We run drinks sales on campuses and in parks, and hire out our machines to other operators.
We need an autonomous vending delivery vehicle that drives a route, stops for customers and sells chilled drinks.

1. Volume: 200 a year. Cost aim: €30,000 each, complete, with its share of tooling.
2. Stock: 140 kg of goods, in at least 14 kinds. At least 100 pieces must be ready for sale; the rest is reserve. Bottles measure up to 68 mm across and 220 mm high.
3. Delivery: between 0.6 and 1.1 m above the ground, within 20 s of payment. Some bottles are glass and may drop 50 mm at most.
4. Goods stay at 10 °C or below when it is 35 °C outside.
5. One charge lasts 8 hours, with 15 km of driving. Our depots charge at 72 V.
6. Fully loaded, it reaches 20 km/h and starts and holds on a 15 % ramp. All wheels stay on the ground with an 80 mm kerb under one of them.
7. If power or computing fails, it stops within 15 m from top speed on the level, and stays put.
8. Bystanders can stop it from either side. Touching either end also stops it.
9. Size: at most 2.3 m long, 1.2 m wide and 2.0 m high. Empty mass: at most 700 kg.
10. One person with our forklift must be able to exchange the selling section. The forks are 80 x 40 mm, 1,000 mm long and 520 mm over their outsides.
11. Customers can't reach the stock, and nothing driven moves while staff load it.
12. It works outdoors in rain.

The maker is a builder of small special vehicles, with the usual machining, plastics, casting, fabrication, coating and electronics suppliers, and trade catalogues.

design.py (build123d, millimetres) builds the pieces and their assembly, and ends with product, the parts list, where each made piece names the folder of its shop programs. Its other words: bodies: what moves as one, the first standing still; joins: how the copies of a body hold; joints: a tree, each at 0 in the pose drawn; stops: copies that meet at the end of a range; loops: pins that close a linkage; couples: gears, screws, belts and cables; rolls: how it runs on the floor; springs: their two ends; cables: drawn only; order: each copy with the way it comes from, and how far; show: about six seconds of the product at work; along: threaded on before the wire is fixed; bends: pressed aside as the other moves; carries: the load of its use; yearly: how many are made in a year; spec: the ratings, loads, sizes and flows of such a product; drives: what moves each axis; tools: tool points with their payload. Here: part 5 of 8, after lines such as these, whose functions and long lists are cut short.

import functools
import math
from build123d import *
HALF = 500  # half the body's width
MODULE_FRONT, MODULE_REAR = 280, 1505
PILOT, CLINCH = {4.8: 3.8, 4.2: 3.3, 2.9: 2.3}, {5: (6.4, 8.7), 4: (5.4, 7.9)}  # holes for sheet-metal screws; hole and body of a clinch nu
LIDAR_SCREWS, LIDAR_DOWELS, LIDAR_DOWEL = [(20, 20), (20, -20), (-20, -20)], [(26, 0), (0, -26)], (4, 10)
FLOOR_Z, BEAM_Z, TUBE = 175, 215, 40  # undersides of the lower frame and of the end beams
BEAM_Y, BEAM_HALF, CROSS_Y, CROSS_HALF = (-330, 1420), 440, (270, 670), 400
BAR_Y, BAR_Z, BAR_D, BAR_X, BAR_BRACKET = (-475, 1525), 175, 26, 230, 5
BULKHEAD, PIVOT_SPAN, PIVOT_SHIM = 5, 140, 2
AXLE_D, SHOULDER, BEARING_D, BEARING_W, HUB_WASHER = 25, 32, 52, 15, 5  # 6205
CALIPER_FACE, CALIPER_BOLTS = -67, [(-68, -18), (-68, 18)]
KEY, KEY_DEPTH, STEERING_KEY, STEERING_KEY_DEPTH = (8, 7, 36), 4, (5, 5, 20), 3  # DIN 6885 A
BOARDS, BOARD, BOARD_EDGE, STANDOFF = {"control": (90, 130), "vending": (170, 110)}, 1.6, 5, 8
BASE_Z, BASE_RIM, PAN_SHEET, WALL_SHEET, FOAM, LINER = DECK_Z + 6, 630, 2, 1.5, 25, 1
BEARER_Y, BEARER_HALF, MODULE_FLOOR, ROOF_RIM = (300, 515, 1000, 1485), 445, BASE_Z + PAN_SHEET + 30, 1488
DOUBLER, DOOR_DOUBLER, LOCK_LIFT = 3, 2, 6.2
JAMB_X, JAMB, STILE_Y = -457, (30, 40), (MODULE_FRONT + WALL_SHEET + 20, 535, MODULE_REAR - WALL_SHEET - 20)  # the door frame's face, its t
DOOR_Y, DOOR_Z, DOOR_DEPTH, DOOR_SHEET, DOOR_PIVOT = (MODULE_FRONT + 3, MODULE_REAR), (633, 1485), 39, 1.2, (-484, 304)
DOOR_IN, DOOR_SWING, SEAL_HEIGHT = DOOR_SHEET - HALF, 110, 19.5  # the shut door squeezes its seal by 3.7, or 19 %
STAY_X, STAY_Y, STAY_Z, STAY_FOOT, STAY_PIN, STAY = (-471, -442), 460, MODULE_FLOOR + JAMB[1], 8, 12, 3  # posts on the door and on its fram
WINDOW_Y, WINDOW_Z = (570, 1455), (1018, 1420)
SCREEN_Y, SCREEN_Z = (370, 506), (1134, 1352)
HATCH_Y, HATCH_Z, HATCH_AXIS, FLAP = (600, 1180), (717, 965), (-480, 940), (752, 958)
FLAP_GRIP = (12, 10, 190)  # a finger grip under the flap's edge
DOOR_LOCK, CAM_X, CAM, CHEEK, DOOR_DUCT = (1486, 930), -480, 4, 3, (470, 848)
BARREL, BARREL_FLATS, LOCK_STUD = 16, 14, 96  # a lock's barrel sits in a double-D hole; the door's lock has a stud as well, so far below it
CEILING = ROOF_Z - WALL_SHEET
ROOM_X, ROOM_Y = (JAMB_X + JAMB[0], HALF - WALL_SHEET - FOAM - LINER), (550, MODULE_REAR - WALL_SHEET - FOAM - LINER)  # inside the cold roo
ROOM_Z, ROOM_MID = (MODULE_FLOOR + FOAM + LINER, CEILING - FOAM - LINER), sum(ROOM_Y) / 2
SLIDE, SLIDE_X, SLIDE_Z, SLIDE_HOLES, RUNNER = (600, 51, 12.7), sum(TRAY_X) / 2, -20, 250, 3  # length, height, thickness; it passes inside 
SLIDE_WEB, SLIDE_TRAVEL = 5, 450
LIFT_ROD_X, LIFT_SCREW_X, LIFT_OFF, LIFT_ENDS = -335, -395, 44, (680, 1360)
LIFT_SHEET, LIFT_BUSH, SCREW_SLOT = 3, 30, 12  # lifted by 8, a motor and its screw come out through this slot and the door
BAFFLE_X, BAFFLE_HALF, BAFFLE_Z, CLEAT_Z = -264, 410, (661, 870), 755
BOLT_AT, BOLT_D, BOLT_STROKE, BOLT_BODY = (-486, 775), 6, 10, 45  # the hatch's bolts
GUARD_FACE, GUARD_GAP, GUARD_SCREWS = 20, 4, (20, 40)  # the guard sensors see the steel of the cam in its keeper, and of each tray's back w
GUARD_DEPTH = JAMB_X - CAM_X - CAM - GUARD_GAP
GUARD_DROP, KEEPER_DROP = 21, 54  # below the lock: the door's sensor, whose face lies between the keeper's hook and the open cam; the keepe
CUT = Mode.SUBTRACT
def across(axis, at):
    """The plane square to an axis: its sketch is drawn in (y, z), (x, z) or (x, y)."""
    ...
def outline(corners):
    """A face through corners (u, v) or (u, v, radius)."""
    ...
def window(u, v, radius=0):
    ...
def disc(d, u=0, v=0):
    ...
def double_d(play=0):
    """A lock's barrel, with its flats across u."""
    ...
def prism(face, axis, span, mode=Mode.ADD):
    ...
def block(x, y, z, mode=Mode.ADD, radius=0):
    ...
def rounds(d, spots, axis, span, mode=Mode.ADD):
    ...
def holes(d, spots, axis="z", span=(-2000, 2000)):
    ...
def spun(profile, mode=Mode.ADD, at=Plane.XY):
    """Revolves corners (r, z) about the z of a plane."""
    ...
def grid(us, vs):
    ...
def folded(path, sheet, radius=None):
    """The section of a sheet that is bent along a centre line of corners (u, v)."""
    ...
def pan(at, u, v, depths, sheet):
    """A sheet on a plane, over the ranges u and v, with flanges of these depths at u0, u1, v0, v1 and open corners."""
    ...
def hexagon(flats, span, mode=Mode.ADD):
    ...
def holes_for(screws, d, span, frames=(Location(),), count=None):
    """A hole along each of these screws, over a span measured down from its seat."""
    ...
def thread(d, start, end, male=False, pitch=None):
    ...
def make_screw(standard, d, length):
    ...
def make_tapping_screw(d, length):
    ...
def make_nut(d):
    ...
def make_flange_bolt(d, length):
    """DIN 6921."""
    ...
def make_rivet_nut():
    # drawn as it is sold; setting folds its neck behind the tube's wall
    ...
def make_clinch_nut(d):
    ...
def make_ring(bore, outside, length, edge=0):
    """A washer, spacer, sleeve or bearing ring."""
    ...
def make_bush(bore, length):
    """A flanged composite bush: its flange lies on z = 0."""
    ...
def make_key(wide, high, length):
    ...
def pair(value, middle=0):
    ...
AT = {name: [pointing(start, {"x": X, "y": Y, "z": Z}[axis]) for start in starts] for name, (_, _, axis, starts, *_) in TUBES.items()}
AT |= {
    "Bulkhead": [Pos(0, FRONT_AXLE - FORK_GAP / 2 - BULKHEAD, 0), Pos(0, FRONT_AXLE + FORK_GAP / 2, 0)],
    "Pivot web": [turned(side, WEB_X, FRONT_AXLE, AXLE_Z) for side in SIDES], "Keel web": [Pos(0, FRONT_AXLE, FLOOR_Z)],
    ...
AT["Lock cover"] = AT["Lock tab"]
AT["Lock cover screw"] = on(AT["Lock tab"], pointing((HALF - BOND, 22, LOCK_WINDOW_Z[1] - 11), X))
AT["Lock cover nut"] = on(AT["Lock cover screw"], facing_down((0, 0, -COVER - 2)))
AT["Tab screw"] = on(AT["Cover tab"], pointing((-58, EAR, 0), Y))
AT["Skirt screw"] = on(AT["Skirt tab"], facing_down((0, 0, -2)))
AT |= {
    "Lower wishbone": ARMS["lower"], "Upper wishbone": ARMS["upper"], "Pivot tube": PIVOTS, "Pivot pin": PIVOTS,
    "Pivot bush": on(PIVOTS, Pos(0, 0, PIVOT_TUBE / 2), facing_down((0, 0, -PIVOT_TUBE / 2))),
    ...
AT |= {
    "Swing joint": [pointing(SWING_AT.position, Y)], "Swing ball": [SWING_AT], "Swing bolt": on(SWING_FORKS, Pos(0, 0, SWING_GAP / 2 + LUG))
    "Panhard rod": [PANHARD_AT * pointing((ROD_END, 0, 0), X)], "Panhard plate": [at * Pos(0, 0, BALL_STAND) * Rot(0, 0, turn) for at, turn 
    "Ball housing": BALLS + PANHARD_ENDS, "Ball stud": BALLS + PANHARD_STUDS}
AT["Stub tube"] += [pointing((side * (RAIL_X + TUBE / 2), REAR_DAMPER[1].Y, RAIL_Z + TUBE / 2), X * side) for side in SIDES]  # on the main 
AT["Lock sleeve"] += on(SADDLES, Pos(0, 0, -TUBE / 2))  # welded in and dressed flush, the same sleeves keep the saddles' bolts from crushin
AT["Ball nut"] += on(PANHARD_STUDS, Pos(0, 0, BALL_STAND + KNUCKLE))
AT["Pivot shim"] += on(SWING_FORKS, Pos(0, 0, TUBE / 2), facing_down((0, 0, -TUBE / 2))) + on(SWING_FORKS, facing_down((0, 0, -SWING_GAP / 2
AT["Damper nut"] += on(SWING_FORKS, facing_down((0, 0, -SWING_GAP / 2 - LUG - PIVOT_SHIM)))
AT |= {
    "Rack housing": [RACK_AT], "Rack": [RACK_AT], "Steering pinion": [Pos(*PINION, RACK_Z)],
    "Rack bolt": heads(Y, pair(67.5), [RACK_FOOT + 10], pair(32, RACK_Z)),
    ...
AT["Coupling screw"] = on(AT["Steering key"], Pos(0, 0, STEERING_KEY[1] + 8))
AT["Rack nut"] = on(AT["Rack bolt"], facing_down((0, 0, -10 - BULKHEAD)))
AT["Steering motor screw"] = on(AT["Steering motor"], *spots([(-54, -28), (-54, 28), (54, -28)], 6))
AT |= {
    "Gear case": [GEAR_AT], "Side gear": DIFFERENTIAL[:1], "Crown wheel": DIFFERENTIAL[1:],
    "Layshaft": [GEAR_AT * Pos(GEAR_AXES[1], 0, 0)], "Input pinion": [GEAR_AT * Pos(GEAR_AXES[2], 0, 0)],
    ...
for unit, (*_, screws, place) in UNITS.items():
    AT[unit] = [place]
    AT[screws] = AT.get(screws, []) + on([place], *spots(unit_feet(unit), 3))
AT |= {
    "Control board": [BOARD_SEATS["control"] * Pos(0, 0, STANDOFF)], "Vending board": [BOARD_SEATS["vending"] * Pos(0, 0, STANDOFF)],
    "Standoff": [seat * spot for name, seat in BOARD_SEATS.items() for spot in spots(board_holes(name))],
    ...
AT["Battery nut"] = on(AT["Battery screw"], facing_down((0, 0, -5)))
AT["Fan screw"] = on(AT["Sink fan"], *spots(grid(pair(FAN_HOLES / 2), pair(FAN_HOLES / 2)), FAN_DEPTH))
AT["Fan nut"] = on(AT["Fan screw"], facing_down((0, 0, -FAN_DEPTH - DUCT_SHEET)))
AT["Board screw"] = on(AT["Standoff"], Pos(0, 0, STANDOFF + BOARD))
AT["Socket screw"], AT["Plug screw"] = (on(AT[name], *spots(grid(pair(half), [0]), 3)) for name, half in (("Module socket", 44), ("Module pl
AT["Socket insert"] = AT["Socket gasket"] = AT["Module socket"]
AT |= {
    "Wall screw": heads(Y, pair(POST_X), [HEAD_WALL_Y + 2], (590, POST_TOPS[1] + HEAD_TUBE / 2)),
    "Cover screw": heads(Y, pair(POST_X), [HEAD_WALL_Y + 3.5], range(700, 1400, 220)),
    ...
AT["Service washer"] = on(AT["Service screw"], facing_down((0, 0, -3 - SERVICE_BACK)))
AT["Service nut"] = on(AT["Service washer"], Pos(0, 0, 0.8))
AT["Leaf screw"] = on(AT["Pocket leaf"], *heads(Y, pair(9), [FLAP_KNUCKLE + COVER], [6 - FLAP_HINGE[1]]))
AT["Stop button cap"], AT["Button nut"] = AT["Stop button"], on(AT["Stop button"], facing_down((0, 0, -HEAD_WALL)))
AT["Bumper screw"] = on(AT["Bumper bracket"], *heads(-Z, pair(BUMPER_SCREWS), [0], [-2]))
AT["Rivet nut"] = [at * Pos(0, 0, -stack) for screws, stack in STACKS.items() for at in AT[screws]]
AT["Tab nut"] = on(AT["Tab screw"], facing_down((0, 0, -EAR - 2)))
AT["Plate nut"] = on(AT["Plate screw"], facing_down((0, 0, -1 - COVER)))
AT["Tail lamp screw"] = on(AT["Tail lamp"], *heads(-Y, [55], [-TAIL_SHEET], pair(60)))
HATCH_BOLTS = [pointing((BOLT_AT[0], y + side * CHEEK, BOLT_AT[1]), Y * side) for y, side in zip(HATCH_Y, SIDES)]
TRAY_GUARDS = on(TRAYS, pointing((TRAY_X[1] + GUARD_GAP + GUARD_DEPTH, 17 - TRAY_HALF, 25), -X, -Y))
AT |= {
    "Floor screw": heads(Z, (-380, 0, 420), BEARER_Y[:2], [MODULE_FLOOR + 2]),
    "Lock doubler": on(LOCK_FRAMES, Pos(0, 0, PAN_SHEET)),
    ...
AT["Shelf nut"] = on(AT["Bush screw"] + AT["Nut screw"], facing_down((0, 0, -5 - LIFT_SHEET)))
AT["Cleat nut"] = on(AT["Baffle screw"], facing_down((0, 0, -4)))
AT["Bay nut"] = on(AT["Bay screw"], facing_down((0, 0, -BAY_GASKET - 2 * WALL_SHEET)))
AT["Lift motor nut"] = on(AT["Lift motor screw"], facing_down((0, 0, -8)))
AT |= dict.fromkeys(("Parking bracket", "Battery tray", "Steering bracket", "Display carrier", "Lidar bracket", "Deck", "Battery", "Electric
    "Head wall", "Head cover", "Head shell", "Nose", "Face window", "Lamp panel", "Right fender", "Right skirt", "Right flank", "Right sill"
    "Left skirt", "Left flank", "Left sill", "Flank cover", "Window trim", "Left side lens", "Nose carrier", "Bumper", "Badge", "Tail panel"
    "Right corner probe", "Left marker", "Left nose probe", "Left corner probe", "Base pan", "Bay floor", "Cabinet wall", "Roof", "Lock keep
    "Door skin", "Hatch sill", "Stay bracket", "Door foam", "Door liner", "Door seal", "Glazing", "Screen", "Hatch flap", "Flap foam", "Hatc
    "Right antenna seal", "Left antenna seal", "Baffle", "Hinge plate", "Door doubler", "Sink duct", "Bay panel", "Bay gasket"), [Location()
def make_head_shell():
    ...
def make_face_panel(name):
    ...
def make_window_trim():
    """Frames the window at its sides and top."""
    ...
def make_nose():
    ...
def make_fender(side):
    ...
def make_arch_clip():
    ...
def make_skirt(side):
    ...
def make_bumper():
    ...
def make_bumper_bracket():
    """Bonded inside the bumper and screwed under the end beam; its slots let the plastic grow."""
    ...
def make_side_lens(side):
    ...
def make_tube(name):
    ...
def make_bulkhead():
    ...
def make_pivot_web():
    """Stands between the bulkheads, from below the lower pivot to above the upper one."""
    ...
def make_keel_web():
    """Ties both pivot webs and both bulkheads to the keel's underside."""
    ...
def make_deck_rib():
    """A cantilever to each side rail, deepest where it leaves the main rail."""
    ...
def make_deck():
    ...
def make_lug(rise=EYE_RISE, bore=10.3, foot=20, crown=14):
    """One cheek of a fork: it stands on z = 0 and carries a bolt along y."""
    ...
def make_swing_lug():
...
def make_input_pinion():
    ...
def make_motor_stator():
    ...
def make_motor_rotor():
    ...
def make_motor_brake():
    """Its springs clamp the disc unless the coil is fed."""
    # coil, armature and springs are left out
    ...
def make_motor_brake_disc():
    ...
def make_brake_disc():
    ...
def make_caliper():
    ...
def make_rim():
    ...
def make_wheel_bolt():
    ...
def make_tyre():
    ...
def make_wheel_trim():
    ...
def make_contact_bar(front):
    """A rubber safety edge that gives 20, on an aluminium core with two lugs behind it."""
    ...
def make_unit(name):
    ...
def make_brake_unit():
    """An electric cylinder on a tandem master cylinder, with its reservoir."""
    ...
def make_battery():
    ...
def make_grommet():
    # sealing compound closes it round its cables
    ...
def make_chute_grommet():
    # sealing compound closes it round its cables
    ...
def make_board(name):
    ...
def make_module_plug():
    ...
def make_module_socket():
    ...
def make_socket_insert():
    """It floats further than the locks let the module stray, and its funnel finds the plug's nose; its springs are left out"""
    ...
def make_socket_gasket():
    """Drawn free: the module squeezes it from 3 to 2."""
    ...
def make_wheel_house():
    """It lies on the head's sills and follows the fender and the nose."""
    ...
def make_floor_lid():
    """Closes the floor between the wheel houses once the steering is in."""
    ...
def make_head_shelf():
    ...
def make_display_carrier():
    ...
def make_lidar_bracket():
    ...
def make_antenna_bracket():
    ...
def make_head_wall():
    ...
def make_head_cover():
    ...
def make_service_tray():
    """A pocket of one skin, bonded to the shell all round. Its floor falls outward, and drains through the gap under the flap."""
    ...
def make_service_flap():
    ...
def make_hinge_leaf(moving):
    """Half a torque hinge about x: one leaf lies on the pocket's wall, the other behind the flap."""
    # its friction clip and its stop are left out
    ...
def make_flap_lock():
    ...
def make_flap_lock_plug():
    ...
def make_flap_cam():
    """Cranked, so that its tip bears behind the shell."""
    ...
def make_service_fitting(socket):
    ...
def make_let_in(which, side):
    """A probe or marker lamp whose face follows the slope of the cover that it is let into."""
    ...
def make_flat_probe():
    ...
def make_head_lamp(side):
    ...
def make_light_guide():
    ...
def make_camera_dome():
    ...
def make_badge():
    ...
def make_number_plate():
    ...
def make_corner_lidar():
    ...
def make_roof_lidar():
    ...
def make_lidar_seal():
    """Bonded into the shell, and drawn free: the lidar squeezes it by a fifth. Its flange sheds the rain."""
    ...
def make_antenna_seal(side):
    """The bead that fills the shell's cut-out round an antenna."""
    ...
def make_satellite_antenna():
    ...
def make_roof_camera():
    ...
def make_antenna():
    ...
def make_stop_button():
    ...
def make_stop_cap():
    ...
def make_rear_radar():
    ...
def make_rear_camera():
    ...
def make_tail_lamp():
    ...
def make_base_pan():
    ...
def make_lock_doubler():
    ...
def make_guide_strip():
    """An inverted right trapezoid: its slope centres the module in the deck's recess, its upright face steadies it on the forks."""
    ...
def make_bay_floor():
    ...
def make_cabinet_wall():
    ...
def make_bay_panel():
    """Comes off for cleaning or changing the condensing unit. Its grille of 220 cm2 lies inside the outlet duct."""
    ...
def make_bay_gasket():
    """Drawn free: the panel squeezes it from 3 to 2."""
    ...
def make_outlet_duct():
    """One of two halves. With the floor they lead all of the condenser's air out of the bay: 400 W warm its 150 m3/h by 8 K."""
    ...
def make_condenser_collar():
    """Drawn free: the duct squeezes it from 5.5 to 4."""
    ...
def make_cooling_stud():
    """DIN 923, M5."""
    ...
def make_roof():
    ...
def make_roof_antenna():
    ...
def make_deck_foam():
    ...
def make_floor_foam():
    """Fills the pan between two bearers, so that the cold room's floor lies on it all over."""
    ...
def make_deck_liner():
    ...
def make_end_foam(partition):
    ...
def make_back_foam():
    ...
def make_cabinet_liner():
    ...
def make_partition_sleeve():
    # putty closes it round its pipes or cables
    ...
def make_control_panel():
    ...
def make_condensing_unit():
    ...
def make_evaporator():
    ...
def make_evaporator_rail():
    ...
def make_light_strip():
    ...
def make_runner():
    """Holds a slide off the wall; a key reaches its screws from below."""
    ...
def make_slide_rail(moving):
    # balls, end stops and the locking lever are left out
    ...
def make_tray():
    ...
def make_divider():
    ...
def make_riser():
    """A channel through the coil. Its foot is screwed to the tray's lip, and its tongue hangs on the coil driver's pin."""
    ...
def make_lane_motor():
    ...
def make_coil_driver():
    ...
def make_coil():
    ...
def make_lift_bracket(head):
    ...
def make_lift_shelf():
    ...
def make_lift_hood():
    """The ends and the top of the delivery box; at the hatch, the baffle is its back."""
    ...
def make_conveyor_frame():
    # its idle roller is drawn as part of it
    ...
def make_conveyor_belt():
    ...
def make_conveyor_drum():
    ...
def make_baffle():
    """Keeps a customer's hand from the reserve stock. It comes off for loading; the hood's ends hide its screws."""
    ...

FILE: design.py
def make_baffle_cleat():
    with BuildPart() as cleat:
        prism(folded([(28, 1), (1, 1), (1, ROOM_MID - ROOM_Y[0] - BAFFLE_HALF + 24)], 2), "z", pair(85))
        holes_for("Cleat nut", CLINCH[5][0], (0, 2), AT["Baffle cleat"][:1], 2)
    return cleat.part


def make_knurled_screw():
    """DIN 653, M5 x 10."""
    # the knurl is left off
    with BuildPart() as screw:
        spun([(0, -10), (2, -10), (2.5, -9.5), (2.5, 0), (10, 0, 0.4), (10, 4, 0.4), (0, 4)])
    return screw.part


def make_lift_rod():
    length = LIFT_ENDS[1] - LIFT_ENDS[0]
    with BuildPart() as rod:
        add(make_ring(0, 12, length, 0.5))
        for span in ((0, 15), (length - 15, length)):
            holes(6, [(0, 0)], "z", span)
    return rod.part


def make_rod_collar():
    with BuildPart() as collar:
        add(make_ring(12.02, 22, 12, 0.5))
        holes(6, [(0, 6)], "x", (0, 12))
    return collar.part


def make_flanged(bore, body, length, flange, feet):
    """A linear ball bush or a lead screw's nut."""
    with BuildPart() as piece:
        spun([(bore / 2, 0), (flange / 2, 0), (flange / 2, 5), (body / 2, 5), (body / 2, length - 0.5), (body / 2 - 0.5, length), (bore / 2, length)])
        holes(4.5, grid([0], pair(feet)))
    return piece.part


def make_lift_motor():
    with BuildPart() as motor:
        block(pair(28.5), pair(28.5), (-5, 0), radius=4)
        prism(outline([(x, y) for a, b in ((1, 1), (-1, 1), (-1, -1), (1, -1)) for x, y in ((28.5 * a, 12 * b), (12 * a, 28.5 * b))[::a * b]]), "z", (-56, -5))
        rounds(52, [(0, 0)], "z", (-91, -56))  # power-off brake
        rounds(38.1, [(0, 0)], "z", (0, 1.6))
        holes(4.5, grid(pair(23.57), pair(23.57)))
        holes(10.05, [(0, 0)], "z", (-10, 2))
        holes(31, [(0, 0)], "z", (-46, -10))
    return motor.part


def make_lead_screw():
    with BuildPart() as screw:
        spun([(0, -45.9), (15, -45.9), (15, -10.1), (5, -10.1), (5, LIFT_ENDS[1] - LIFT_ENDS[0] + 9), (0, LIFT_ENDS[1] - LIFT_ENDS[0] + 9)])
    return screw.part


# ---------------------------------------------------------------- door and hatch
def door_openings(grow=0):
    return [window((y[0] - grow, y[1] + grow), (z[0] - grow, z[1] + grow), 4) for y, z in ((WINDOW_Y, WINDOW_Z), (SCREEN_Y, SCREEN_Z))]


def make_door_skin():
    with BuildPart() as door:
        pan(across("x", -HALF), DOOR_Y, DOOR_Z, (22, DOOR_DEPTH, DOOR_DEPTH, DOOR_DEPTH), DOOR_SHEET)
        for face in (*door_openings(), window(HATCH_Y, HATCH_Z, 2), Pos(*DOOR_LOCK) * double_d(0.3), disc(6.4, DOOR_LOCK[0], DOOR_LOCK[1] - LOCK_STUD)):
            prism(face, "x", (-HALF, DOOR_IN), CUT)
        x, y = DOOR_PIVOT
        prism(outline([(x + 10, DOOR_Y[0]), (JAMB_X, DOOR_Y[0]), (JAMB_X, y - 6)]), "z", DOOR_Z, CUT)  # clears the frame as the door swings
        holes(10.2, [DOOR_PIVOT])
    return door.part


def make_door_core(span, lap):
    """The door's foam, or the liner on it."""
    with BuildPart() as core:
        prism(window((DOOR_PIVOT[1] + 24, DOOR_LOCK[0] - 12), (DOOR_Z[0] + 4, DOOR_Z[1] - 4)), "x", span)
        (front, rear), (low, top), duct = (HATCH_Y[0] - 5, HATCH_Y[1] + 8), (HATCH_Z[0] - 6, HATCH_Z[1] + 8), DOOR_DUCT[1] - 7
        pocket = lambda y, way: [(y + way * reach, BOLT_AT[1] + way * rise, r) for reach, rise, r in ((0, -28, 0), (BOLT_BODY + 2, -28, 4), (BOLT_BODY + 2, 28, 4), (0, 28, 0))]
        hatch = outline([(front, low, 4), (rear, low, 4), *pocket(rear, 1), (rear, top, 4), (front - 32, top, 4), (front - 32, duct, 4), (front, duct), *pocket(front, -1)])
        for face in (*door_openings(lap), hatch):
            prism(face, "x", span, CUT)
        if lap:
            prism(window(pair(48, DOOR_LOCK[0]), (DOOR_LOCK[1] - 50, DOOR_LOCK[1] + 16), 4), "x", span, CUT)  # room for the cam
        prism(window((STAY_Y - 80, STAY_Y + 60), (DOOR_Z[0], STAY_Z + 45), 4), "x", span, CUT)  # room for the stay
        prism(window((DOOR_DUCT[0] - 7, HATCH_Y[0] if lap else DOOR_DUCT[0] + 20), pair(7, DOOR_DUCT[1]), 6), "x", span, CUT)  # the hatch motor's cable, foamed in
    return core.part


def make_door_foam():
    return make_door_core((DOOR_IN, DOOR_IN + FOAM), 9)


def make_door_liner():
    return make_door_core((DOOR_IN + FOAM, DOOR_IN + FOAM + LINER), 0)


def make_door_seal():
    y, z, span = (STILE_Y[1] - 5, DOOR_LOCK[0] - 13), (DOOR_Z[0] + 15, DOOR_Z[1] - 5), (DOOR_IN + FOAM + LINER, DOOR_IN + FOAM + LINER + SEAL_HEIGHT)
    with BuildPart() as seal:
        prism(window(y, z, 12), "x", span)
        prism(window((y[0] + 9, y[1] - 9), (z[0] + 9, z[1] - 9), 3), "x", span, CUT)
    return seal.part


def make_door_pane(k, depth):
    """The glazing or the touch screen: its face lies flush in the door's skin, and its rim is bonded behind it."""
    with BuildPart() as pane:
        prism(door_openings(-0.5)[k], "x", (-HALF, DOOR_IN))
        prism(door_openings(8)[k], "x", (DOOR_IN, DOOR_IN + depth))
    return pane.part


def make_door_socket(length):
    with BuildPart() as socket:
        add(make_ring(12, 20, length, 0.5))
    return socket.part


def make_hinge_plate():
    """Ties the top of the lower socket to both rims of the pan and to the first bearer: it takes the stay's pull."""
    span = (BASE_RIM - 5, BASE_RIM - 2)
    with BuildPart() as plate:
        block((PAN_SHEET - HALF, -BEARER_HALF), (MODULE_FRONT + PAN_SHEET, DOOR_PIVOT[1] + 18), span, radius=2)
        holes(20.2, [DOOR_PIVOT])
    return plate.part


def make_door_doubler():
    """Lies on the door's bottom flange, from the hinge collar to the end of the stay's bracket."""
    floor = DOOR_Z[0] + DOOR_SHEET
    with BuildPart() as strip:
        block((DOOR_IN + 1.5, DOOR_DEPTH - HALF - 1), (DOOR_PIVOT[1] + 4, STAY_Y + 55), (floor, floor + DOOR_DOUBLER))
        holes(20.2, [DOOR_PIVOT])
    return strip.part


def make_hinge_collar():
    """With its set screw slack the pin pulls back, and the door comes off."""
    with BuildPart() as collar:
        add(make_ring(10.02, 20, 20, 0.5))
        holes(5, [(0, 10)], "x", (0, 12))
    return collar.part


def make_stay_bracket():
    with BuildPart() as bracket:
        prism(folded([(DOOR_IN + 1.5, DOOR_Z[0] + DOOR_SHEET + DOOR_DOUBLER), (DOOR_IN + 1.5, STAY_Z - 1.5), (JAMB_X - 1.5, STAY_Z - 1.5)], 3), "y", (STAY_Y - 75, STAY_Y + 55))
    return bracket.part


def make_stay_post():
    with BuildPart() as post:
        top = STAY_FOOT + STAY + 0.4
        spun([(4, 0), (12, 0), (12, STAY_FOOT), (STAY_PIN / 2, STAY_FOOT), (STAY_PIN / 2, top), (4, top)])
    return post.part


def make_door_stay():
    """The end of its slot stops the door: 3 kN for a push of 200 N on the door's edge."""
    pivot, (door, frame), wide = Vector(*DOOR_PIVOT), (Vector(x, STAY_Y) for x in STAY_X), STAY_PIN + 0.3
    reach = (pivot + (door - pivot).rotate(Axis.Z, DOOR_SWING) - frame).length
    with BuildPart() as stay:
        block((-13, reach + 16), pair(13), (0, STAY), radius=12)
        with BuildSketch():
            Circle(wide / 2)
            start, end = (frame - door).length - 4, reach - 0.15
            with Locations(((start + end) / 2, 0)):
                SlotCenterToCenter(end - start, wide)
        extrude(amount=STAY, mode=CUT)
    return stay.part


def make_hatch_cheek():
    with BuildPart() as cheek:
        prism(window((DOOR_IN, DOOR_IN + 35), (HATCH_Z[0] - 4, HATCH_Z[1] + 6)), "y", (0, CHEEK))
        holes(6.1, [HATCH_AXIS], "y")
        holes_for("Hatch motor screw", 3, (21, 26), AT["Hatch cheek"][:1])
        holes(BOLT_D + 0.3, [BOLT_AT], "y")
        holes_for("Solenoid screw", 3, (2, 7), AT["Hatch cheek"][:1], 2)
    return cheek.part


def make_bolt_solenoid():
    # its spring, coil and switch are left out
    with BuildPart() as solenoid:
        block(pair(11), pair(24), (0, 3), radius=2)
        block(pair(11), pair(13), (3, BOLT_BODY), radius=2)
        holes(BOLT_D + 0.05, [(0, 0)], "z", (0, 20))
        holes(12.1, [(0, 0)], "z", (20, 30 + BOLT_STROKE))
        holes_for("Solenoid screw", 3.4, (0, 3), HATCH_BOLTS[:1], 2)
    return solenoid.part


def make_hatch_bolt():
    r, tip = BOLT_D / 2, -CHEEK - BOLT_STROKE
    with BuildPart() as bolt:
        spun([(0, tip), (r - 1.5, tip), (r, tip + 3), (r, 20), (6, 20), (6, 30), (0, 30)])
    return bolt.part


def make_hatch_sill():
    with BuildPart() as sill:
        prism(folded([(DOOR_IN + 0.5, HATCH_Z[0] - 0.5), (DOOR_IN + 34, FLAP[0] - 5), (DOOR_IN + 34, FLAP[0] - 28)], DOOR_SHEET), "y", HATCH_Y)
    return sill.part


def make_hatch_flap():
    with BuildPart() as flap:
        pan(across("x", -HALF), (HATCH_Y[0] + 3, HATCH_Y[1] - 3), FLAP, (32, 32, 32, 0), 1.5)
        holes(6.5, [HATCH_AXIS], "y")
        holes(BOLT_D + 1, [BOLT_AT], "y")
    return flap.part


def make_flap_grip():
    wide, high, length = FLAP_GRIP
    with BuildPart() as grip:
        block(pair(wide / 2), pair(high / 2), (0, length))
    return grip.part


def make_flap_foam():
    with BuildPart() as slab:
        prism(window((HATCH_Y[0] + BOLT_STROKE + 2, HATCH_Y[1] - BOLT_STROKE - 2), (FLAP[0] + 4, HATCH_AXIS[1] - 14), 3), "x", (1.5 - HALF, 1.5 - HALF + FOAM))
    return slab.part


def make_hatch_brush():
    """Closes the gaps round the shut flap."""
    low, back = FLAP[0] - 4, 32 - HALF
    with BuildPart() as brush:
        for y, way in zip(HATCH_Y, (1, -1)):
            block((DOOR_IN, back + 2), (y, y + 3 * way), (low, HATCH_Z[1]))
        block((DOOR_IN, DOOR_IN + 1.5), HATCH_Y, (FLAP[1], HATCH_Z[1]))
        block((back, back + 2), HATCH_Y, (low, FLAP[0] + 3))
        holes(8, [HATCH_AXIS, BOLT_AT], "y")
    return brush.part


def make_flap_hub():
    with BuildPart() as hub:
        add(make_ring(6.02, 18, 15, 0.3))
        holes(4, [(0, 7.5)], "x", (0, 10))
    return hub.part


def make_hatch_motor():
    with BuildPart() as motor:
        block(pair(16), (-28, 18), (-22, 0), radius=3)
        rounds(24, [(0, -13)], "y", (18, 76))
        holes(3.4, grid(pair(10), (-20, 12)))
        holes(6.05, [(0, 0)], "z", (-6, 0))
        holes(20, [(0, 0)], "z", (-14, -6))
    return motor.part


def make_hatch_output():
    with BuildPart() as output:
        spun([(0, -13.9), (9.5, -13.9), (9.5, -6.1), (3, -6.1), (3, 21), (0, 21)])
        block((2.5, 4), pair(3), (9, 21), CUT)
    return output.part


def make_lock_body():
    with BuildPart() as body:
        block((-24, 110), pair(13), (0, 5), radius=10)
        prism(Rot(0, 0, 90) * double_d(), "z", (-16, 0))
        rounds(6, [(LOCK_STUD, 0)], "z", (-11, 0))
        holes(10.05, [(0, 0)])
    return body.part


def make_lock_handle():
    seat = -HALF - CAM_X
    with BuildPart() as handle:
        block((-12, 100), pair(10), (5.1, 15), radius=8)
        spun([(0, seat), (6.5, seat), (6.5, -16.1), (5, -16.1), (5, 5.1), (0, 5.1)])
        block(pair(3.5), pair(3.5), (seat - CAM + 0.2, seat))
        holes(5, [(0, 0)], "z", (seat - CAM, seat + 9))
    return handle.part


def make_lock_cam():
    with BuildPart() as cam:
        block((-10, 40), pair(9), (0, CAM), radius=7)
        block(pair(3.6), pair(3.6), (0, CAM), CUT)
    return cam.part


def make_lock_keeper():
    foot, back, hook = DOOR_LOCK[1] - KEEPER_DROP, JAMB_X - 1.5, CAM_X - 1.5
    with BuildPart() as keeper:
        prism(folded([(back, foot - 22), (back, foot), (hook, foot), (hook, foot + 22)], 3), "y", (DOOR_LOCK[0] - 10, DOOR_LOCK[0] + 14))
    return keeper.part


def make_panel_nut():
    with BuildPart() as nut:
        hexagon(19, (0, 4))
        holes(16, [(0, 0)])
    return nut.part


def make_guard_sensor():
    half = GUARD_FACE / 2
    with BuildPart() as sensor:
        block((-half, GUARD_SCREWS[1] + 7), pair(half), (0, 3), radius=2)
        block(pair(half), pair(half), (3, GUARD_DEPTH), radius=2)
        holes(4.5, grid(GUARD_SCREWS, [0]))
    return sensor.part


def make_sensor_cleat():
    """Stands out from the liner behind a tray."""
    wall = TRAY_GUARDS[0].position.Y - ROOM_Y[0] - 1
    with BuildPart() as cleat:
        prism(folded([(-GUARD_FACE / 2, -1), (wall, -1), (wall, -28)], 2), "y", pair(15))
        holes(PILOT[4.2], grid(GUARD_SCREWS, [0]))
    return cleat.part


def copies(piece, name):
    return [at * piece for at in AT[name]]


if __name__ == "__main__":
    assembly = Compound(children=[
        *copies(make_tube("Main rail"), "Main rail"),  # Main rail
        *copies(make_tube("End beam"), "End beam"),  # End beam
        *copies(make_tube("End post"), "End post"),  # End post
        *copies(make_tube("Keel"), "Keel"),  # Keel
        *copies(make_tube("Cross tube"), "Cross tube"),  # Cross tube
        *copies(make_tube("Floor rail"), "Floor rail"),  # Floor rail
        *copies(make_tube("Mid post"), "Mid post"),  # Mid post
        *copies(make_tube("Side rail"), "Side rail"),  # Side rail
        *copies(make_tube("Head sill"), "Head sill"),  # Head sill
        *copies(make_tube("Head beam"), "Head beam"),  # Head beam
        *copies(make_tube("Front post"), "Front post"),  # Front post
        *copies(make_tube("Rear post"), "Rear post"),  # Rear post
        *copies(make_tube("Head tie"), "Head tie"),  # Head tie
        *copies(make_wheel_house(), "Wheel house"),  # Wheel house
        *copies(make_bulkhead(), "Bulkhead"),  # Bulkhead
        *copies(make_pivot_web(), "Pivot web"),  # Pivot web
        *copies(make_keel_web(), "Keel web"),  # Keel web
        *copies(make_deck_rib(), "Deck rib"),  # Deck rib
        *copies(make_swing_lug(), "Swing lug"),  # Swing lug
        *copies(make_lidar_plate(), "Lidar plate"),  # Lidar plate
        *copies(make_cover_ear(), "Cover ear"),  # Cover ear
        *copies(make_parking_bracket(), "Parking bracket"),  # Parking bracket
        *copies(make_battery_tray(), "Battery tray"),  # Battery tray
        *copies(make_sink_duct(), "Sink duct"),  # Sink duct
        *copies(make_lock_tab(), "Lock tab"),  # Lock tab
        *copies(make_steering_bracket(), "Steering bracket"),  # Steering bracket
        *copies(make_display_carrier(), "Display carrier"),  # Display carrier
        *copies(make_lidar_bracket(), "Lidar bracket"),  # Lidar bracket
        *copies(make_antenna_bracket(), "Antenna bracket"),  # Antenna bracket
        *copies(make_lug(), "Frame lug"),  # Frame lug
        *copies(make_bar_bracket(BEAM_Y[0] - BAR_Y[0]), "Front bar bracket"),  # Front bar bracket
        *copies(make_bar_bracket(BAR_Y[1] - BEAM_Y[1]), "Rear bar bracket"),  # Rear bar bracket
        *copies(make_ring(12.5, 17.9, TUBE, 0.4), "Lock sleeve"),  # Lock sleeve
        *copies(make_rivet_nut(), "Rivet nut"),  # Rivet nut
        *copies(make_deck(), "Deck"),  # Deck
        *copies(make_tapping_screw(4.8, 9.5), "Deck screw"),  # Deck screw
        *copies(make_flange_bolt(5, 16), "Deck bolt"),  # Deck bolt
        *copies(make_lock_seat(), "Lock seat"),  # Lock seat
        *copies(make_screw("ISO10642", 5, 20), "Seat screw"),  # Seat screw
        *copies(make_lock_screw(), "Lock screw"),  # Lock screw
        *copies(make_nut(12), "Lock nut"),  # Lock nut
        *copies(make_lock_cover(), "Lock cover"),  # Lock cover
        *copies(make_screw("ISO7380", 4, 8), "Lock cover screw"),  # Lock cover screw
        *copies(make_clinch_nut(4), "Lock cover nut"),  # Lock cover nut
        *copies(make_wishbone("lower"), "Lower wishbone"),  # Lower wishbone
        *copies(make_wishbone("upper"), "Upper wishbone"),  # Upper wishbone
        *copies(make_pivot_tube(), "Pivot tube"),  # Pivot tube
        *copies(make_joint_boss("upper"), "Joint boss"),  # Joint boss
        *copies(make_joint_boss("lower"), "Lower joint boss"),  # Lower joint boss
        *copies(make_lug(), "Arm lug"),  # Arm lug
        *copies(make_pivot_pin(), "Pivot pin"),  # Pivot pin
        *copies(make_bush(16, 17), "Pivot bush"),  # Pivot bush
        *copies(make_ring(10.5, 25, PIVOT_SHIM), "Pivot shim"),  # Pivot shim
        *copies(make_flange_bolt(10, 25), "Pivot bolt"),  # Pivot bolt
        *copies(make_ball_housing(), "Ball housing"),  # Ball housing
        *copies(make_ball_stud(), "Ball stud"),  # Ball stud
        *copies(make_nut(12), "Ball nut"),  # Ball nut
        *copies(make_knuckle(), "Knuckle"),  # Knuckle
        *copies(make_steering_arm(), "Steering arm"),  # Steering arm
        *copies(make_stub_axle(), "Stub axle"),  # Stub axle
        *copies(make_damper_body(), "Damper body"),  # Damper body
        *copies(make_damper_rod(), "Damper rod"),  # Damper rod
        *copies(make_sleeved_ball("damper"), "Damper ball"),  # Damper ball
        *copies(make_road_spring("front"), "Road spring"),  # Road spring
        *copies(make_road_spring("rear"), "Rear spring"),  # Rear spring
        *copies(make_bump_rubber(), "Bump rubber"),  # Bump rubber
        *copies(make_screw("ISO4017", 10, 55), "Damper bolt"),  # Damper bolt
        *copies(make_nut(10), "Damper nut"),  # Damper nut
        *copies(make_rack_housing(), "Rack housing"),  # Rack housing
        *copies(make_rack(), "Rack"),  # Rack
        *copies(make_steering_pinion(), "Steering pinion"),  # Steering pinion
        *copies(make_screw("ISO4017", 8, 25), "Rack bolt"),  # Rack bolt
        *copies(make_nut(8), "Rack nut"),  # Rack nut
        *copies(make_tie_rod(), "Tie rod"),  # Tie rod
        *copies(make_ball_stud(), "Tie rod inner stud"),  # Tie rod inner stud
        *copies(make_ball_stud(), "Tie rod outer stud"),  # Tie rod outer stud
        *copies(make_coupling(), "Coupling"),  # Coupling
        *copies(make_coupling_slider(), "Coupling slider"),  # Coupling slider
        *copies(make_screw("ISO4026", 6, 8), "Coupling screw"),  # Coupling screw
        *copies(make_key(*STEERING_KEY), "Steering key"),  # Steering key
        *copies(make_steering_motor(), "Steering motor"),  # Steering motor
        *copies(make_steering_output(), "Steering output"),  # Steering output
        *copies(make_screw("ISO7380", 6, 12), "Steering motor screw"),  # Steering motor screw
        *copies(make_tube("Trailing arm"), "Trailing arm"),  # Trailing arm
        *copies(make_tube("Swing beam"), "Swing beam"),  # Swing beam
        *copies(make_tube("Stub tube"), "Stub tube"),  # Stub tube
        *copies(make_swing_joint(), "Swing joint"),  # Swing joint
        *copies(make_sleeved_ball("swing"), "Swing ball"),  # Swing ball
        *copies(make_flange_bolt(10, 70), "Swing bolt"),  # Swing bolt
        *copies(make_panhard_plate(), "Panhard plate"),  # Panhard plate
        *copies(make_panhard_rod(), "Panhard rod"),  # Panhard rod
        *copies(make_axle_tube(), "Axle tube"),  # Axle tube
        *copies(make_axle_flange(), "Axle flange"),  # Axle flange
        *copies(make_axle_saddle(), "Axle saddle"),  # Axle saddle
        *copies(make_bearing_housing(), "Bearing housing"),  # Bearing housing
        *copies(make_caliper_plate(), "Caliper plate"),  # Caliper plate
        *copies(make_gear_case(), "Gear case"),  # Gear case
        *copies(make_side_gear(False), "Side gear"),  # Side gear
        *copies(make_side_gear(True), "Crown wheel"),  # Crown wheel
        *copies(make_layshaft(), "Layshaft"),  # Layshaft
        *copies(make_input_pinion(), "Input pinion"),  # Input pinion
        *copies(make_motor_stator(), "Motor stator"),  # Motor stator
        *copies(make_motor_rotor(), "Motor rotor"),  # Motor rotor
        *copies(make_screw("ISO4017", 8, 20), "Axle bolt"),  # Axle bolt
        *copies(make_axle_dowel(), "Axle dowel"),  # Axle dowel
        *copies(make_screw("ISO4017", 8, 20), "Motor bolt"),  # Motor bolt
        *copies(make_motor_brake(), "Motor brake"),  # Motor brake
        *copies(make_motor_brake_disc(), "Motor brake disc"),  # Motor brake disc
        *copies(make_screw("ISO4017", 6, 60), "Motor brake bolt"),  # Motor brake bolt
        *copies(make_half_shaft(), "Half shaft"),  # Half shaft

        *copies(make_key(*KEY), "Key"),  # Key
        *copies(make_retainer(), "Retainer"),  # Retainer
        *copies(make_screw("ISO7380", 5, 12), "Retainer screw"),  # Retainer screw
        *copies(make_front_hub(), "Front hub"),  # Front hub
        *copies(make_rear_hub(), "Rear hub"),  # Rear hub
        *copies(make_ring(AXLE_D, 33.6, BEARING_W), "Bearing inner ring"),  # Bearing inner ring
        *copies(make_ring(34.16, BEARING_D, BEARING_W), "Bearing outer ring"),  # Bearing outer ring
        *copies(make_ring(AXLE_D + 0.1, 32, -CALIPER_FACE - 6 - 2 * BEARING_W, 0.3), "Front spacer"),  # Front spacer
        *copies(make_ring(AXLE_D + 0.1, 32, 9, 0.3), "Rear spacer"),  # Rear spacer
        *copies(make_ring(16.5, 32, HUB_WASHER), "Hub washer"),  # Hub washer
        *copies(make_nut(16), "Hub nut"),  # Hub nut
        *copies(make_brake_disc(), "Brake disc"),  # Brake disc
        *copies(make_caliper(), "Caliper"),  # Caliper
        *copies(make_screw("ISO4017", 8, 20), "Caliper bolt"),  # Caliper bolt
        *copies(make_rim(), "Rim"),  # Rim
        *copies(make_tyre(), "Tyre"),  # Tyre
        *copies(make_wheel_bolt(), "Wheel bolt"),  # Wheel bolt
        *copies(make_wheel_trim(), "Wheel trim"),  # Wheel trim
        *copies(make_screw("ISO4026", 4, 8), "Trim screw"),  # Trim screw
        *copies(make_brake_unit(), "Brake unit"),  # Brake unit
        *copies(make_screw("ISO7380", 5, 10), "Brake unit screw"),  # Brake unit screw
        *copies(make_unit("Parking actuator"), "Parking actuator"),  # Parking actuator
        *copies(make_battery(), "Battery"),  # Battery
        *copies(make_screw("ISO7380", 6, 16), "Battery screw"),  # Battery screw
        *copies(make_nut(6), "Battery nut"),  # Battery nut
        *copies(make_electrics_box(), "Electrics box"),  # Electrics box
        *copies(make_box_rim(), "Box rim"),  # Box rim
        *copies(make_box_lid(), "Box lid"),  # Box lid
        *copies(make_screw("ISO7380", 5, 16), "Box screw"),  # Box screw
        *copies(make_screw("ISO7380", 5, 10), "Lid screw"),  # Lid screw
        *copies(make_lid_gasket(), "Lid gasket"),  # Lid gasket
        *copies(make_grommet(), "Grommet"),  # Grommet
        *copies(make_heat_sink(), "Heat sink"),  # Heat sink
        *copies(make_sink_fan(), "Sink fan"),  # Sink fan
        *copies(make_screw("ISO7380", 4, 40), "Fan screw"),  # Fan screw
        *copies(make_clinch_nut(4), "Fan nut"),  # Fan nut
        *copies(make_unit("Traction controller"), "Traction controller"),  # Traction controller
        *copies(make_unit("Contactor"), "Contactor"),  # Contactor
        *copies(make_unit("Main fuse"), "Main fuse"),  # Main fuse
        *copies(make_unit("Branch fuses"), "Branch fuses"),  # Branch fuses
        *copies(make_unit("Minus bar"), "Minus bar"),  # Minus bar
        *copies(make_unit("Charge relay"), "Charge relay"),  # Charge relay
        *copies(make_unit("Control converter"), "Control converter"),  # Control converter
        *copies(make_unit("Service converter"), "Service converter"),  # Service converter
        *copies(make_tapping_screw(4.8, 9.5), "Box unit screw"),  # Box unit screw
        *copies(make_screw("ISO7380", 5, 12), "Power unit screw"),  # Power unit screw
        *copies(make_board("control"), "Control board"),  # Control board
        *copies(make_ring(3, 4.2, STANDOFF), "Standoff"),  # Standoff
        *copies(make_screw("ISO7380", 3, 6), "Board screw"),  # Board screw
        *copies(make_module_socket(), "Module socket"),  # Module socket
        *copies(make_socket_insert(), "Socket insert"),  # Socket insert
        *copies(make_socket_gasket(), "Socket gasket"),  # Socket gasket
        *copies(make_tapping_screw(4.2, 9.5), "Socket screw"),  # Socket screw
        *copies(make_head_shelf(), "Head shelf"),  # Head shelf
        *copies(make_tapping_screw(4.8, 9.5), "Shelf screw"),  # Shelf screw
        *copies(make_floor_lid(), "Floor lid"),  # Floor lid
        *copies(make_tapping_screw(4.8, 9.5), "Floor lid screw"),  # Floor lid screw
        *copies(make_chute_grommet(), "Chute grommet"),  # Chute grommet
        *copies(make_unit("Horn"), "Horn"),  # Horn
        *copies(make_tapping_screw(4.8, 9.5), "Horn screw"),  # Horn screw
        *copies(make_unit("Backup battery"), "Backup battery"),  # Backup battery
        *copies(make_unit("Backup relay"), "Backup relay"),  # Backup relay
        *copies(make_unit("Stop relay"), "Stop relay"),  # Stop relay
        *copies(make_unit("Sensor hub"), "Sensor hub"),  # Sensor hub
        *copies(make_unit("Driving computer"), "Driving computer"),  # Driving computer
        *copies(make_unit("Router"), "Router"),  # Router
        *copies(make_unit("Satellite receiver"), "Satellite receiver"),  # Satellite receiver
        *copies(make_tapping_screw(4.8, 9.5), "Head unit screw"),  # Head unit screw
        *copies(make_unit("Text display"), "Text display"),  # Text display
        *copies(make_unit("Front camera"), "Front camera"),  # Front camera
        *copies(make_tapping_screw(4.8, 9.5), "Display screw"),  # Display screw
        *copies(make_head_wall(), "Head wall"),  # Head wall
        *copies(make_head_cover(), "Head cover"),  # Head cover
        *copies(make_screw("ISO7380", 5, 16), "Wall screw"),  # Wall screw
        *copies(make_screw("ISO7380", 5, 16), "Cover screw"),  # Cover screw
        *copies(make_head_shell(), "Head shell"),  # Head shell
        *copies(make_nose(), "Nose"),  # Nose
        *copies(make_face_panel("window"), "Face window"),  # Face window
        *copies(make_window_trim(), "Window trim"),  # Window trim
        *copies(make_face_panel("lamps"), "Lamp panel"),  # Lamp panel
        *copies(make_fender(-1), "Right fender"),  # Right fender
        *copies(make_skirt(-1), "Right skirt"),  # Right skirt
        *copies(make_flank(-1), "Right flank"),  # Right flank
        *copies(make_sill(-1), "Right sill"),  # Right sill
        *copies(make_side_lens(-1), "Right side lens"),  # Right side lens
        *copies(make_fender(1), "Left fender"),  # Left fender
        *copies(make_skirt(1), "Left skirt"),  # Left skirt
        *copies(make_flank(1), "Left flank"),  # Left flank
        *copies(make_sill(1), "Left sill"),  # Left sill
        *copies(make_flank_cover(), "Flank cover"),  # Flank cover
        *copies(make_side_lens(1), "Left side lens"),  # Left side lens
        *copies(make_screw("ISO7380", 5, 16), "Flank screw"),  # Flank screw
        *copies(make_arch_clip(), "Arch clip"),  # Arch clip
        *copies(make_nose_carrier(), "Nose carrier"),  # Nose carrier
        *copies(make_screw("ISO7380", 5, 16), "Nose screw"),  # Nose screw
        *copies(make_cover_tab(), "Cover tab"),  # Cover tab
        *copies(make_clinch_nut(5), "Tab nut"),  # Tab nut
        *copies(make_screw("ISO7380", 5, 8), "Tab screw"),  # Tab screw
        *copies(make_skirt_tab(), "Skirt tab"),  # Skirt tab
        *copies(make_screw("ISO7380", 5, 16), "Skirt screw"),  # Skirt screw
        *copies(make_bumper(), "Bumper"),  # Bumper
        *copies(make_bumper_bracket(), "Bumper bracket"),  # Bumper bracket
        *copies(make_screw("ISO7380", 5, 16), "Bumper screw"),  # Bumper screw
        *copies(make_badge(), "Badge"),  # Badge
        *copies(make_number_plate(), "Number plate"),  # Number plate
        *copies(make_screw("ISO7380", 4, 10), "Plate screw"),  # Plate screw
        *copies(make_nut(4), "Plate nut"),  # Plate nut
        *copies(make_tail_panel(), "Tail panel"),  # Tail panel
        *copies(make_tail_niche(), "Tail niche"),  # Tail niche
        *copies(make_screw("ISO7380", 5, 16), "Niche screw"),  # Niche screw
        *copies(make_service_tray(), "Service tray"),  # Service tray
        *copies(make_service_flap(), "Service flap"),  # Service flap
        *copies(make_service_fitting(False), "Service switch"),  # Service switch
        *copies(make_service_fitting(True), "Charging socket"),  # Charging socket
        *copies(make_screw("ISO7380", 4, 16), "Service screw"),  # Service screw
        *copies(make_ring(4.3, 9, 0.8), "Service washer"),  # Service washer
        *copies(make_nut(4), "Service nut"),  # Service nut
        *copies(make_hinge_leaf(False), "Pocket leaf"),  # Pocket leaf
        *copies(make_hinge_leaf(True), "Flap leaf"),  # Flap leaf
        *copies(make_screw("ISO7380", 3, 6), "Leaf screw"),  # Leaf screw
        *copies(make_ring(0, 10, 2.4, 0.5), "Flap buffer"),  # Flap buffer
        *copies(make_flap_lock(), "Flap lock"),  # Flap lock
        *copies(make_flap_lock_plug(), "Flap lock plug"),  # Flap lock plug
        *copies(make_panel_nut(), "Flap lock nut"),  # Flap lock nut
        *copies(make_flap_cam(), "Flap cam"),  # Flap cam
        *copies(make_screw("ISO7380", 4, 6), "Flap cam screw"),  # Flap cam screw
        *copies(make_head_lamp(-1), "Right head lamp"),  # Right head lamp
        *copies(make_let_in("marker", -1), "Right marker"),  # Right marker
        *copies(make_let_in("nose", -1), "Right nose probe"),  # Right nose probe
        *copies(make_let_in("fender", -1), "Right corner probe"),  # Right corner probe
        *copies(make_head_lamp(1), "Left head lamp"),  # Left head lamp
        *copies(make_let_in("marker", 1), "Left marker"),  # Left marker
        *copies(make_let_in("nose", 1), "Left nose probe"),  # Left nose probe
        *copies(make_let_in("fender", 1), "Left corner probe"),  # Left corner probe
        *copies(make_flat_probe(), "Flat probe"),  # Flat probe
        *copies(make_light_guide(), "Light guide"),  # Light guide
        *copies(make_camera_dome(), "Camera dome"),  # Camera dome
        *copies(make_roof_camera(), "Roof camera"),  # Roof camera
        *copies(make_rear_camera(), "Rear camera"),  # Rear camera
        *copies(make_roof_lidar(), "Roof lidar"),  # Roof lidar
        *copies(make_lidar_seal(), "Lidar seal"),  # Lidar seal
        *copies(make_satellite_antenna(), "Satellite antenna"),  # Satellite antenna
        *copies(make_screw("ISO7380", 6, 12), "Lidar screw"),  # Lidar screw
        *copies(make_corner_lidar(), "Corner lidar"),  # Corner lidar
        *copies(make_screw("ISO7380", 6, 16), "Corner lidar screw"),  # Corner lidar screw
        *copies(make_ring(0, *LIDAR_DOWEL, 0.5), "Lidar dowel"),  # Lidar dowel
        *copies(make_antenna(), "Antenna"),  # Antenna
        *copies(make_screw("ISO7380", 5, 12), "Antenna screw"),  # Antenna screw
        *copies(make_antenna_seal(-1), "Right antenna seal"),  # Right antenna seal
        *copies(make_antenna_seal(1), "Left antenna seal"),  # Left antenna seal
        *copies(make_stop_button(), "Stop button"),  # Stop button
        *copies(make_stop_cap(), "Stop button cap"),  # Stop button cap
        *copies(make_ring(48, 58, 6, 0.5), "Button nut"),  # Button nut
        *copies(make_rear_radar(), "Rear radar"),  # Rear radar
        *copies(make_screw("ISO7380", 5, 10), "Radar screw"),  # Radar screw
        *copies(make_tail_lamp(), "Tail lamp"),  # Tail lamp
        *copies(make_screw("ISO7380", 4, 10), "Tail lamp screw"),  # Tail lamp screw
        *copies(make_contact_bar(True), "Front bar"),  # Front bar
        *copies(make_contact_bar(False), "Rear bar"),  # Rear bar
        *copies(make_screw("ISO7380", 6, 16), "Bar screw"),  # Bar screw
        *copies(make_base_pan(), "Base pan"),  # Base pan
        *copies(make_lock_doubler(), "Lock doubler"),  # Lock doubler
        *copies(make_guide_strip(), "Guide strip"),  # Guide strip
        *copies(make_bay_floor(), "Bay floor"),  # Bay floor
        *copies(make_cabinet_wall(), "Cabinet wall"),  # Cabinet wall
        *copies(make_roof(), "Roof"),  # Roof
        *copies(make_lock_keeper(), "Lock keeper"),  # Lock keeper
        *copies(make_tube("Bearer"), "Bearer"),  # Bearer
        *copies(make_tube("Door rail"), "Door rail"),  # Door rail
        *copies(make_tube("Door stile"), "Door stile"),  # Door stile
        *copies(make_door_socket(DOOR_Z[0] - 1 - BASE_Z - PAN_SHEET), "Lower socket"),  # Lower socket
        *copies(make_hinge_plate(), "Hinge plate"),  # Hinge plate
        *copies(make_door_socket(CEILING - DOOR_Z[1] - 2), "Upper socket"),  # Upper socket
        *copies(make_bush(10, 12), "Door bush"),  # Door bush
        *copies(make_floor_foam(), "Floor foam"),  # Floor foam
        *copies(make_deck_foam(), "Deck foam"),  # Deck foam
        *copies(make_end_foam(True), "Partition foam"),  # Partition foam
        *copies(make_end_foam(False), "End foam"),  # End foam
        *copies(make_back_foam(), "Back foam"),  # Back foam
        *copies(make_deck_liner(), "Deck liner"),  # Deck liner
        *copies(make_cabinet_liner(), "Cabinet liner"),  # Cabinet liner
        *copies(make_runner(), "Runner"),  # Runner
        *copies(make_evaporator_rail(), "Evaporator rail"),  # Evaporator rail
        *copies(make_lift_bracket(False), "Lift foot"),  # Lift foot
        *copies(make_lift_bracket(True), "Lift head"),  # Lift head
        *copies(make_baffle_cleat(), "Baffle cleat"),  # Baffle cleat
        *copies(make_sensor_cleat(), "Sensor cleat"),  # Sensor cleat
        *copies(make_clinch_nut(5), "Cleat nut"),  # Cleat nut
        *copies(make_baffle(), "Baffle"),  # Baffle
        *copies(make_knurled_screw(), "Baffle screw"),  # Baffle screw
        *copies(make_tapping_screw(4.8, 9.5), "Floor screw"),  # Floor screw
        *copies(make_module_plug(), "Module plug"),  # Module plug
        *copies(make_tapping_screw(4.2, 9.5), "Plug screw"),  # Plug screw
        *copies(make_condensing_unit(), "Condensing unit"),  # Condensing unit
        *copies(make_screw("ISO7380", 5, 10), "Cooling screw"),  # Cooling screw
        *copies(make_cooling_stud(), "Cooling stud"),  # Cooling stud
        *copies(make_clinch_nut(5), "Cooling nut"),  # Cooling nut
        *copies(make_condenser_collar(), "Condenser collar"),  # Condenser collar
        *copies(make_bay_panel(), "Bay panel"),  # Bay panel
        *copies(make_outlet_duct(), "Outlet duct"),  # Outlet duct
        *copies(make_bay_gasket(), "Bay gasket"),  # Bay gasket
        *copies(make_screw("ISO7380", 5, 10), "Bay screw"),  # Bay screw
        *copies(make_clinch_nut(5), "Bay nut"),  # Bay nut
        *copies(make_evaporator(), "Evaporator"),  # Evaporator
        *copies(make_tapping_screw(4.8, 9.5), "Evaporator screw"),  # Evaporator screw
        *copies(make_partition_sleeve(), "Partition sleeve"),  # Partition sleeve
        *copies(make_light_strip(), "Light strip"),  # Light strip
        *copies(make_roof_antenna(), "Roof antenna"),  # Roof antenna
        *copies(make_control_panel(), "Control panel"),  # Control panel
        *copies(make_tapping_screw(4.8, 9.5), "Panel screw"),  # Panel screw
        *copies(make_board("vending"), "Vending board"),  # Vending board
        *copies(make_unit("Module fuses"), "Module fuses"),  # Module fuses
        *copies(make_unit("Payment unit"), "Payment unit"),  # Payment unit
        *copies(make_unit("Lift driver"), "Lift driver"),  # Lift driver
        *copies(make_unit("Guard relay"), "Guard relay"),  # Guard relay
        *copies(make_tapping_screw(4.8, 9.5), "Panel unit screw"),  # Panel unit screw
        *copies(make_tray(), "Tray"),  # Tray
        *copies(make_divider(), "Divider"),  # Divider
        *copies(make_screw("ISO7380", 4, 8), "Tray screw"),  # Tray screw
        *copies(make_screw("ISO7380", 4, 8), "Runner screw"),  # Runner screw
        *copies(make_slide_rail(False), "Cabinet rail"),  # Cabinet rail
        *copies(make_slide_rail(True), "Tray rail"),  # Tray rail
        *copies(make_lane_motor(), "Lane motor"),  # Lane motor
        *copies(make_coil_driver(), "Coil driver"),  # Coil driver
        *copies(make_screw("ISO4026", 4, 10), "Coil screw"),  # Coil screw
        *copies(make_tapping_screw(2.9, 6.5), "Lane screw"),  # Lane screw
        *copies(make_coil(), "Coil"),  # Coil
        *copies(make_riser(), "Riser"),  # Riser
        *copies(make_tapping_screw(2.9, 6.5), "Riser screw"),  # Riser screw
        *copies(make_lift_shelf(), "Lift shelf"),  # Lift shelf
        *copies(make_lift_hood(), "Lift hood"),  # Lift hood
        *copies(make_conveyor_frame(), "Conveyor frame"),  # Conveyor frame
        *copies(make_conveyor_belt(), "Conveyor belt"),  # Conveyor belt
        *copies(make_conveyor_drum(), "Conveyor drum"),  # Conveyor drum
        *copies(make_screw("ISO7380", 3, 6), "Conveyor screw"),  # Conveyor screw
        *copies(make_lift_rod(), "Lift rod"),  # Lift rod
        *copies(make_screw("ISO4017", 6, 10), "Rod screw"),  # Rod screw
        *copies(make_rod_collar(), "Rod collar"),  # Rod collar
        *copies(make_screw("ISO4026", 6, 8), "Collar screw"),  # Collar screw
        *copies(make_flanged(12.03, 21, LIFT_BUSH, 42, 16), "Linear bush"),  # Linear bush
        *copies(make_screw("ISO7380", 4, 10), "Bush screw"),  # Bush screw
        *copies(make_lift_motor(), "Lift motor"),  # Lift motor
        *copies(make_lead_screw(), "Lead screw"),  # Lead screw
        *copies(make_flanged(10.1, 16, 25, 36, 13), "Lead nut"),  # Lead nut
        *copies(make_screw("ISO7380", 4, 10), "Nut screw"),  # Nut screw
        *copies(make_clinch_nut(4), "Shelf nut"),  # Shelf nut
        *copies(make_screw("ISO7380", 4, 16), "Lift motor screw"),  # Lift motor screw
        *copies(make_nut(4), "Lift motor nut"),  # Lift motor nut
        *copies(make_bush(10, 7), "Screw bush"),  # Screw bush
        *copies(make_unit("Lift sensor"), "Lift sensor"),  # Lift sensor
        *copies(make_screw("ISO7380", 5, 8), "Lift sensor screw"),  # Lift sensor screw
        *copies(make_door_skin(), "Door skin"),  # Door skin
        *copies(make_hatch_cheek(), "Hatch cheek"),  # Hatch cheek
        *copies(make_hatch_sill(), "Hatch sill"),  # Hatch sill
        *copies(make_stay_bracket(), "Stay bracket"),  # Stay bracket
        *copies(make_stay_post(), "Stay post"),  # Stay post
        *copies(make_hinge_collar(), "Hinge collar"),  # Hinge collar
        *copies(make_door_doubler(), "Door doubler"),  # Door doubler
        *copies(make_ring(0, 10, 40, 0.6), "Hinge pin"),  # Hinge pin
        *copies(make_screw("ISO4026", 5, 6), "Hinge screw"),  # Hinge screw
        *copies(make_door_stay(), "Door stay"),  # Door stay
        *copies(make_ring(8.4, 16, 1.6), "Stay washer"),  # Stay washer
        *copies(make_screw("ISO7380", 8, 12), "Stay screw"),  # Stay screw
        *copies(make_door_foam(), "Door foam"),  # Door foam
        *copies(make_door_liner(), "Door liner"),  # Door liner
        *copies(make_door_seal(), "Door seal"),  # Door seal
        *copies(make_door_pane(0, FOAM), "Glazing"),  # Glazing
        *copies(make_door_pane(1, 22), "Screen"),  # Screen
        *copies(make_hatch_flap(), "Hatch flap"),  # Hatch flap
        *copies(make_flap_grip(), "Flap grip"),  # Flap grip
        *copies(make_flap_hub(), "Flap hub"),  # Flap hub
        *copies(make_screw("ISO4026", 4, 6), "Hub screw"),  # Hub screw
        *copies(make_flap_foam(), "Flap foam"),  # Flap foam
        *copies(make_hatch_brush(), "Hatch brush"),  # Hatch brush
        *copies(make_ring(0, 6, 24, 0.4), "Flap pin"),  # Flap pin
        *copies(make_hatch_motor(), "Hatch motor"),  # Hatch motor
        *copies(make_hatch_output(), "Hatch output"),  # Hatch output
        *copies(make_screw("ISO7380", 3, 25), "Hatch motor screw"),  # Hatch motor screw
        *copies(make_bolt_solenoid(), "Bolt solenoid"),  # Bolt solenoid
        *copies(make_hatch_bolt(), "Hatch bolt"),  # Hatch bolt
        *copies(make_screw("ISO7380", 3, 6), "Solenoid screw"),  # Solenoid screw
        *copies(make_lock_body(), "Lock body"),  # Lock body
        *copies(make_lock_handle(), "Lock handle"),  # Lock handle
        *copies(make_panel_nut(), "Door lock nut"),  # Door lock nut
        *copies(make_nut(6), "Lock stud nut"),  # Lock stud nut
        *copies(make_lock_cam(), "Lock cam"),  # Lock cam
        *copies(make_screw("ISO7380", 5, 10), "Cam screw"),  # Cam screw
        *copies(make_guard_sensor(), "Guard sensor"),  # Guard sensor
        *copies(make_tapping_screw(4.2, 9.5), "Guard screw"),  # Guard screw
        *copies(make_ring(6, 9.9, JAMB[0]), "Rail sleeve"),  # Rail sleeve
    ])


# ---------------------------------------------------------------- the product: what is made and what is bought
def made(folder, material, finish, **more):
    return {"folder": folder, "material": material, "finish": finish, **more}


def bought(name, finish, grams, **more):
    return {"bought": name, "finish": finish, "grams": grams, **more}


STEEL, STRONG, TOUGH, ALUMINIUM = "mild steel S235", "structural steel S355", "steel C45", "aluminium 5052-H32"
WHITE, GREY, BLACK, DARK, PLATED = "#eef2f5 paint", "light grey paint", "#1b1c1f paint", "black plastic", "zinc steel"
BALL_JOINT, TRACK_ROD = "sealed suspension ball joint, ball 22, shank M18 x 1.5, stud M12", "tie rod with two sealed ball joints, studs M12"
COIL_OVER = "coil-over damper, 238 between sealed spherical eyes, stroke 40, with bump rubber; spring 65 N/mm front, 160 N/mm rear"
SWING_JOINT = "weld-on rod end, forged in S355, eye 50 x 32, with a sealed, replaceable ball 28 on a sleeve 10 x 40, 40 kN"
RACK_SET = "steering rack and pinion, stroke 100, 88 mm a turn"
OLDHAM = "Oldham coupling 45 x 46, keyed bores 14, 50 N m, takes an offset of 1 and an angle of 2 degrees"
STEERING_DRIVE = "steering worm gear motor 12 V 300 W, 35 N m, with driver, enable input, absolute angle sensor and CAN"
REDUCER = "two-stage helical reducer 12:1 with differential, oil bath and lip seals"
TRACTION_MOTOR = "permanent-magnet motor 72 V 5 kW, 31 N m peak, with built-in encoder and a second shaft end"
SPRING_BRAKE = "spring-applied power-off brake 12 V 40 W, 32 N m, enclosed, with release screws for towing"
WHEEL = "wheel 12 inch, 4 x 100 with cone seats, offset 30, with tubeless tyre 135/55"
STOP_BUTTON = "flush emergency stop button, two channels, with lit ring 12 V"
LANE_DRIVE = "vending lane gear motor 24 V 25 rpm, 1.5 N m, with home switch, and coil driver with a centre pin"
LIFT_DRIVE = "lead screw stepper motor NEMA 23, 24 V, 1.1 N m, with encoder, power-off brake, screw 10 x 25 and flanged nut"
HATCH_DRIVE = "worm gear motor 24 V 6 rpm, 2 N m, 46 x 32, shaft 6 mm, with a slip clutch of 2.5 N m and an encoder on its output"
SOLENOID_BOLT = "spring-shot solenoid bolt 24 V 4 W, bolt 6, stroke 10, with position switch"
CONVEYOR = "flat belt conveyor 752 x 136 with drum motor 24 V 5 W"
TRAY_SLIDE = "ball-bearing slide 51 x 600, three-quarter extension, 60 kg a pair, locks in and out, tapped M4"
HANDLE_LOCK = "lockable lever handle with quarter-turn spindle, double-D barrel M16 and fixing stud M6"
TORQUE_HINGE = "torque hinge 30 x 26, 0.3 N m, with a stop at 110 degrees, one leaf tapped M3"
CAM_LOCK = "quarter-turn cam lock, keyed, double-D barrel M16 x 8"
FLOATING_SOCKET = "blind-mate socket 24 V 30 A with CAN, a last-make loop and two self-shorting stop loops, sealed, whose insert floats by 3"
SLIDE_THREADS = [[thread(4, (x, 0, low), (x, 0, high)) for x in pair(SLIDE_HOLES)] for low, high in ((0, SLIDE_WEB), (SLIDE_WEB + 0.05, SLIDE[2]))]
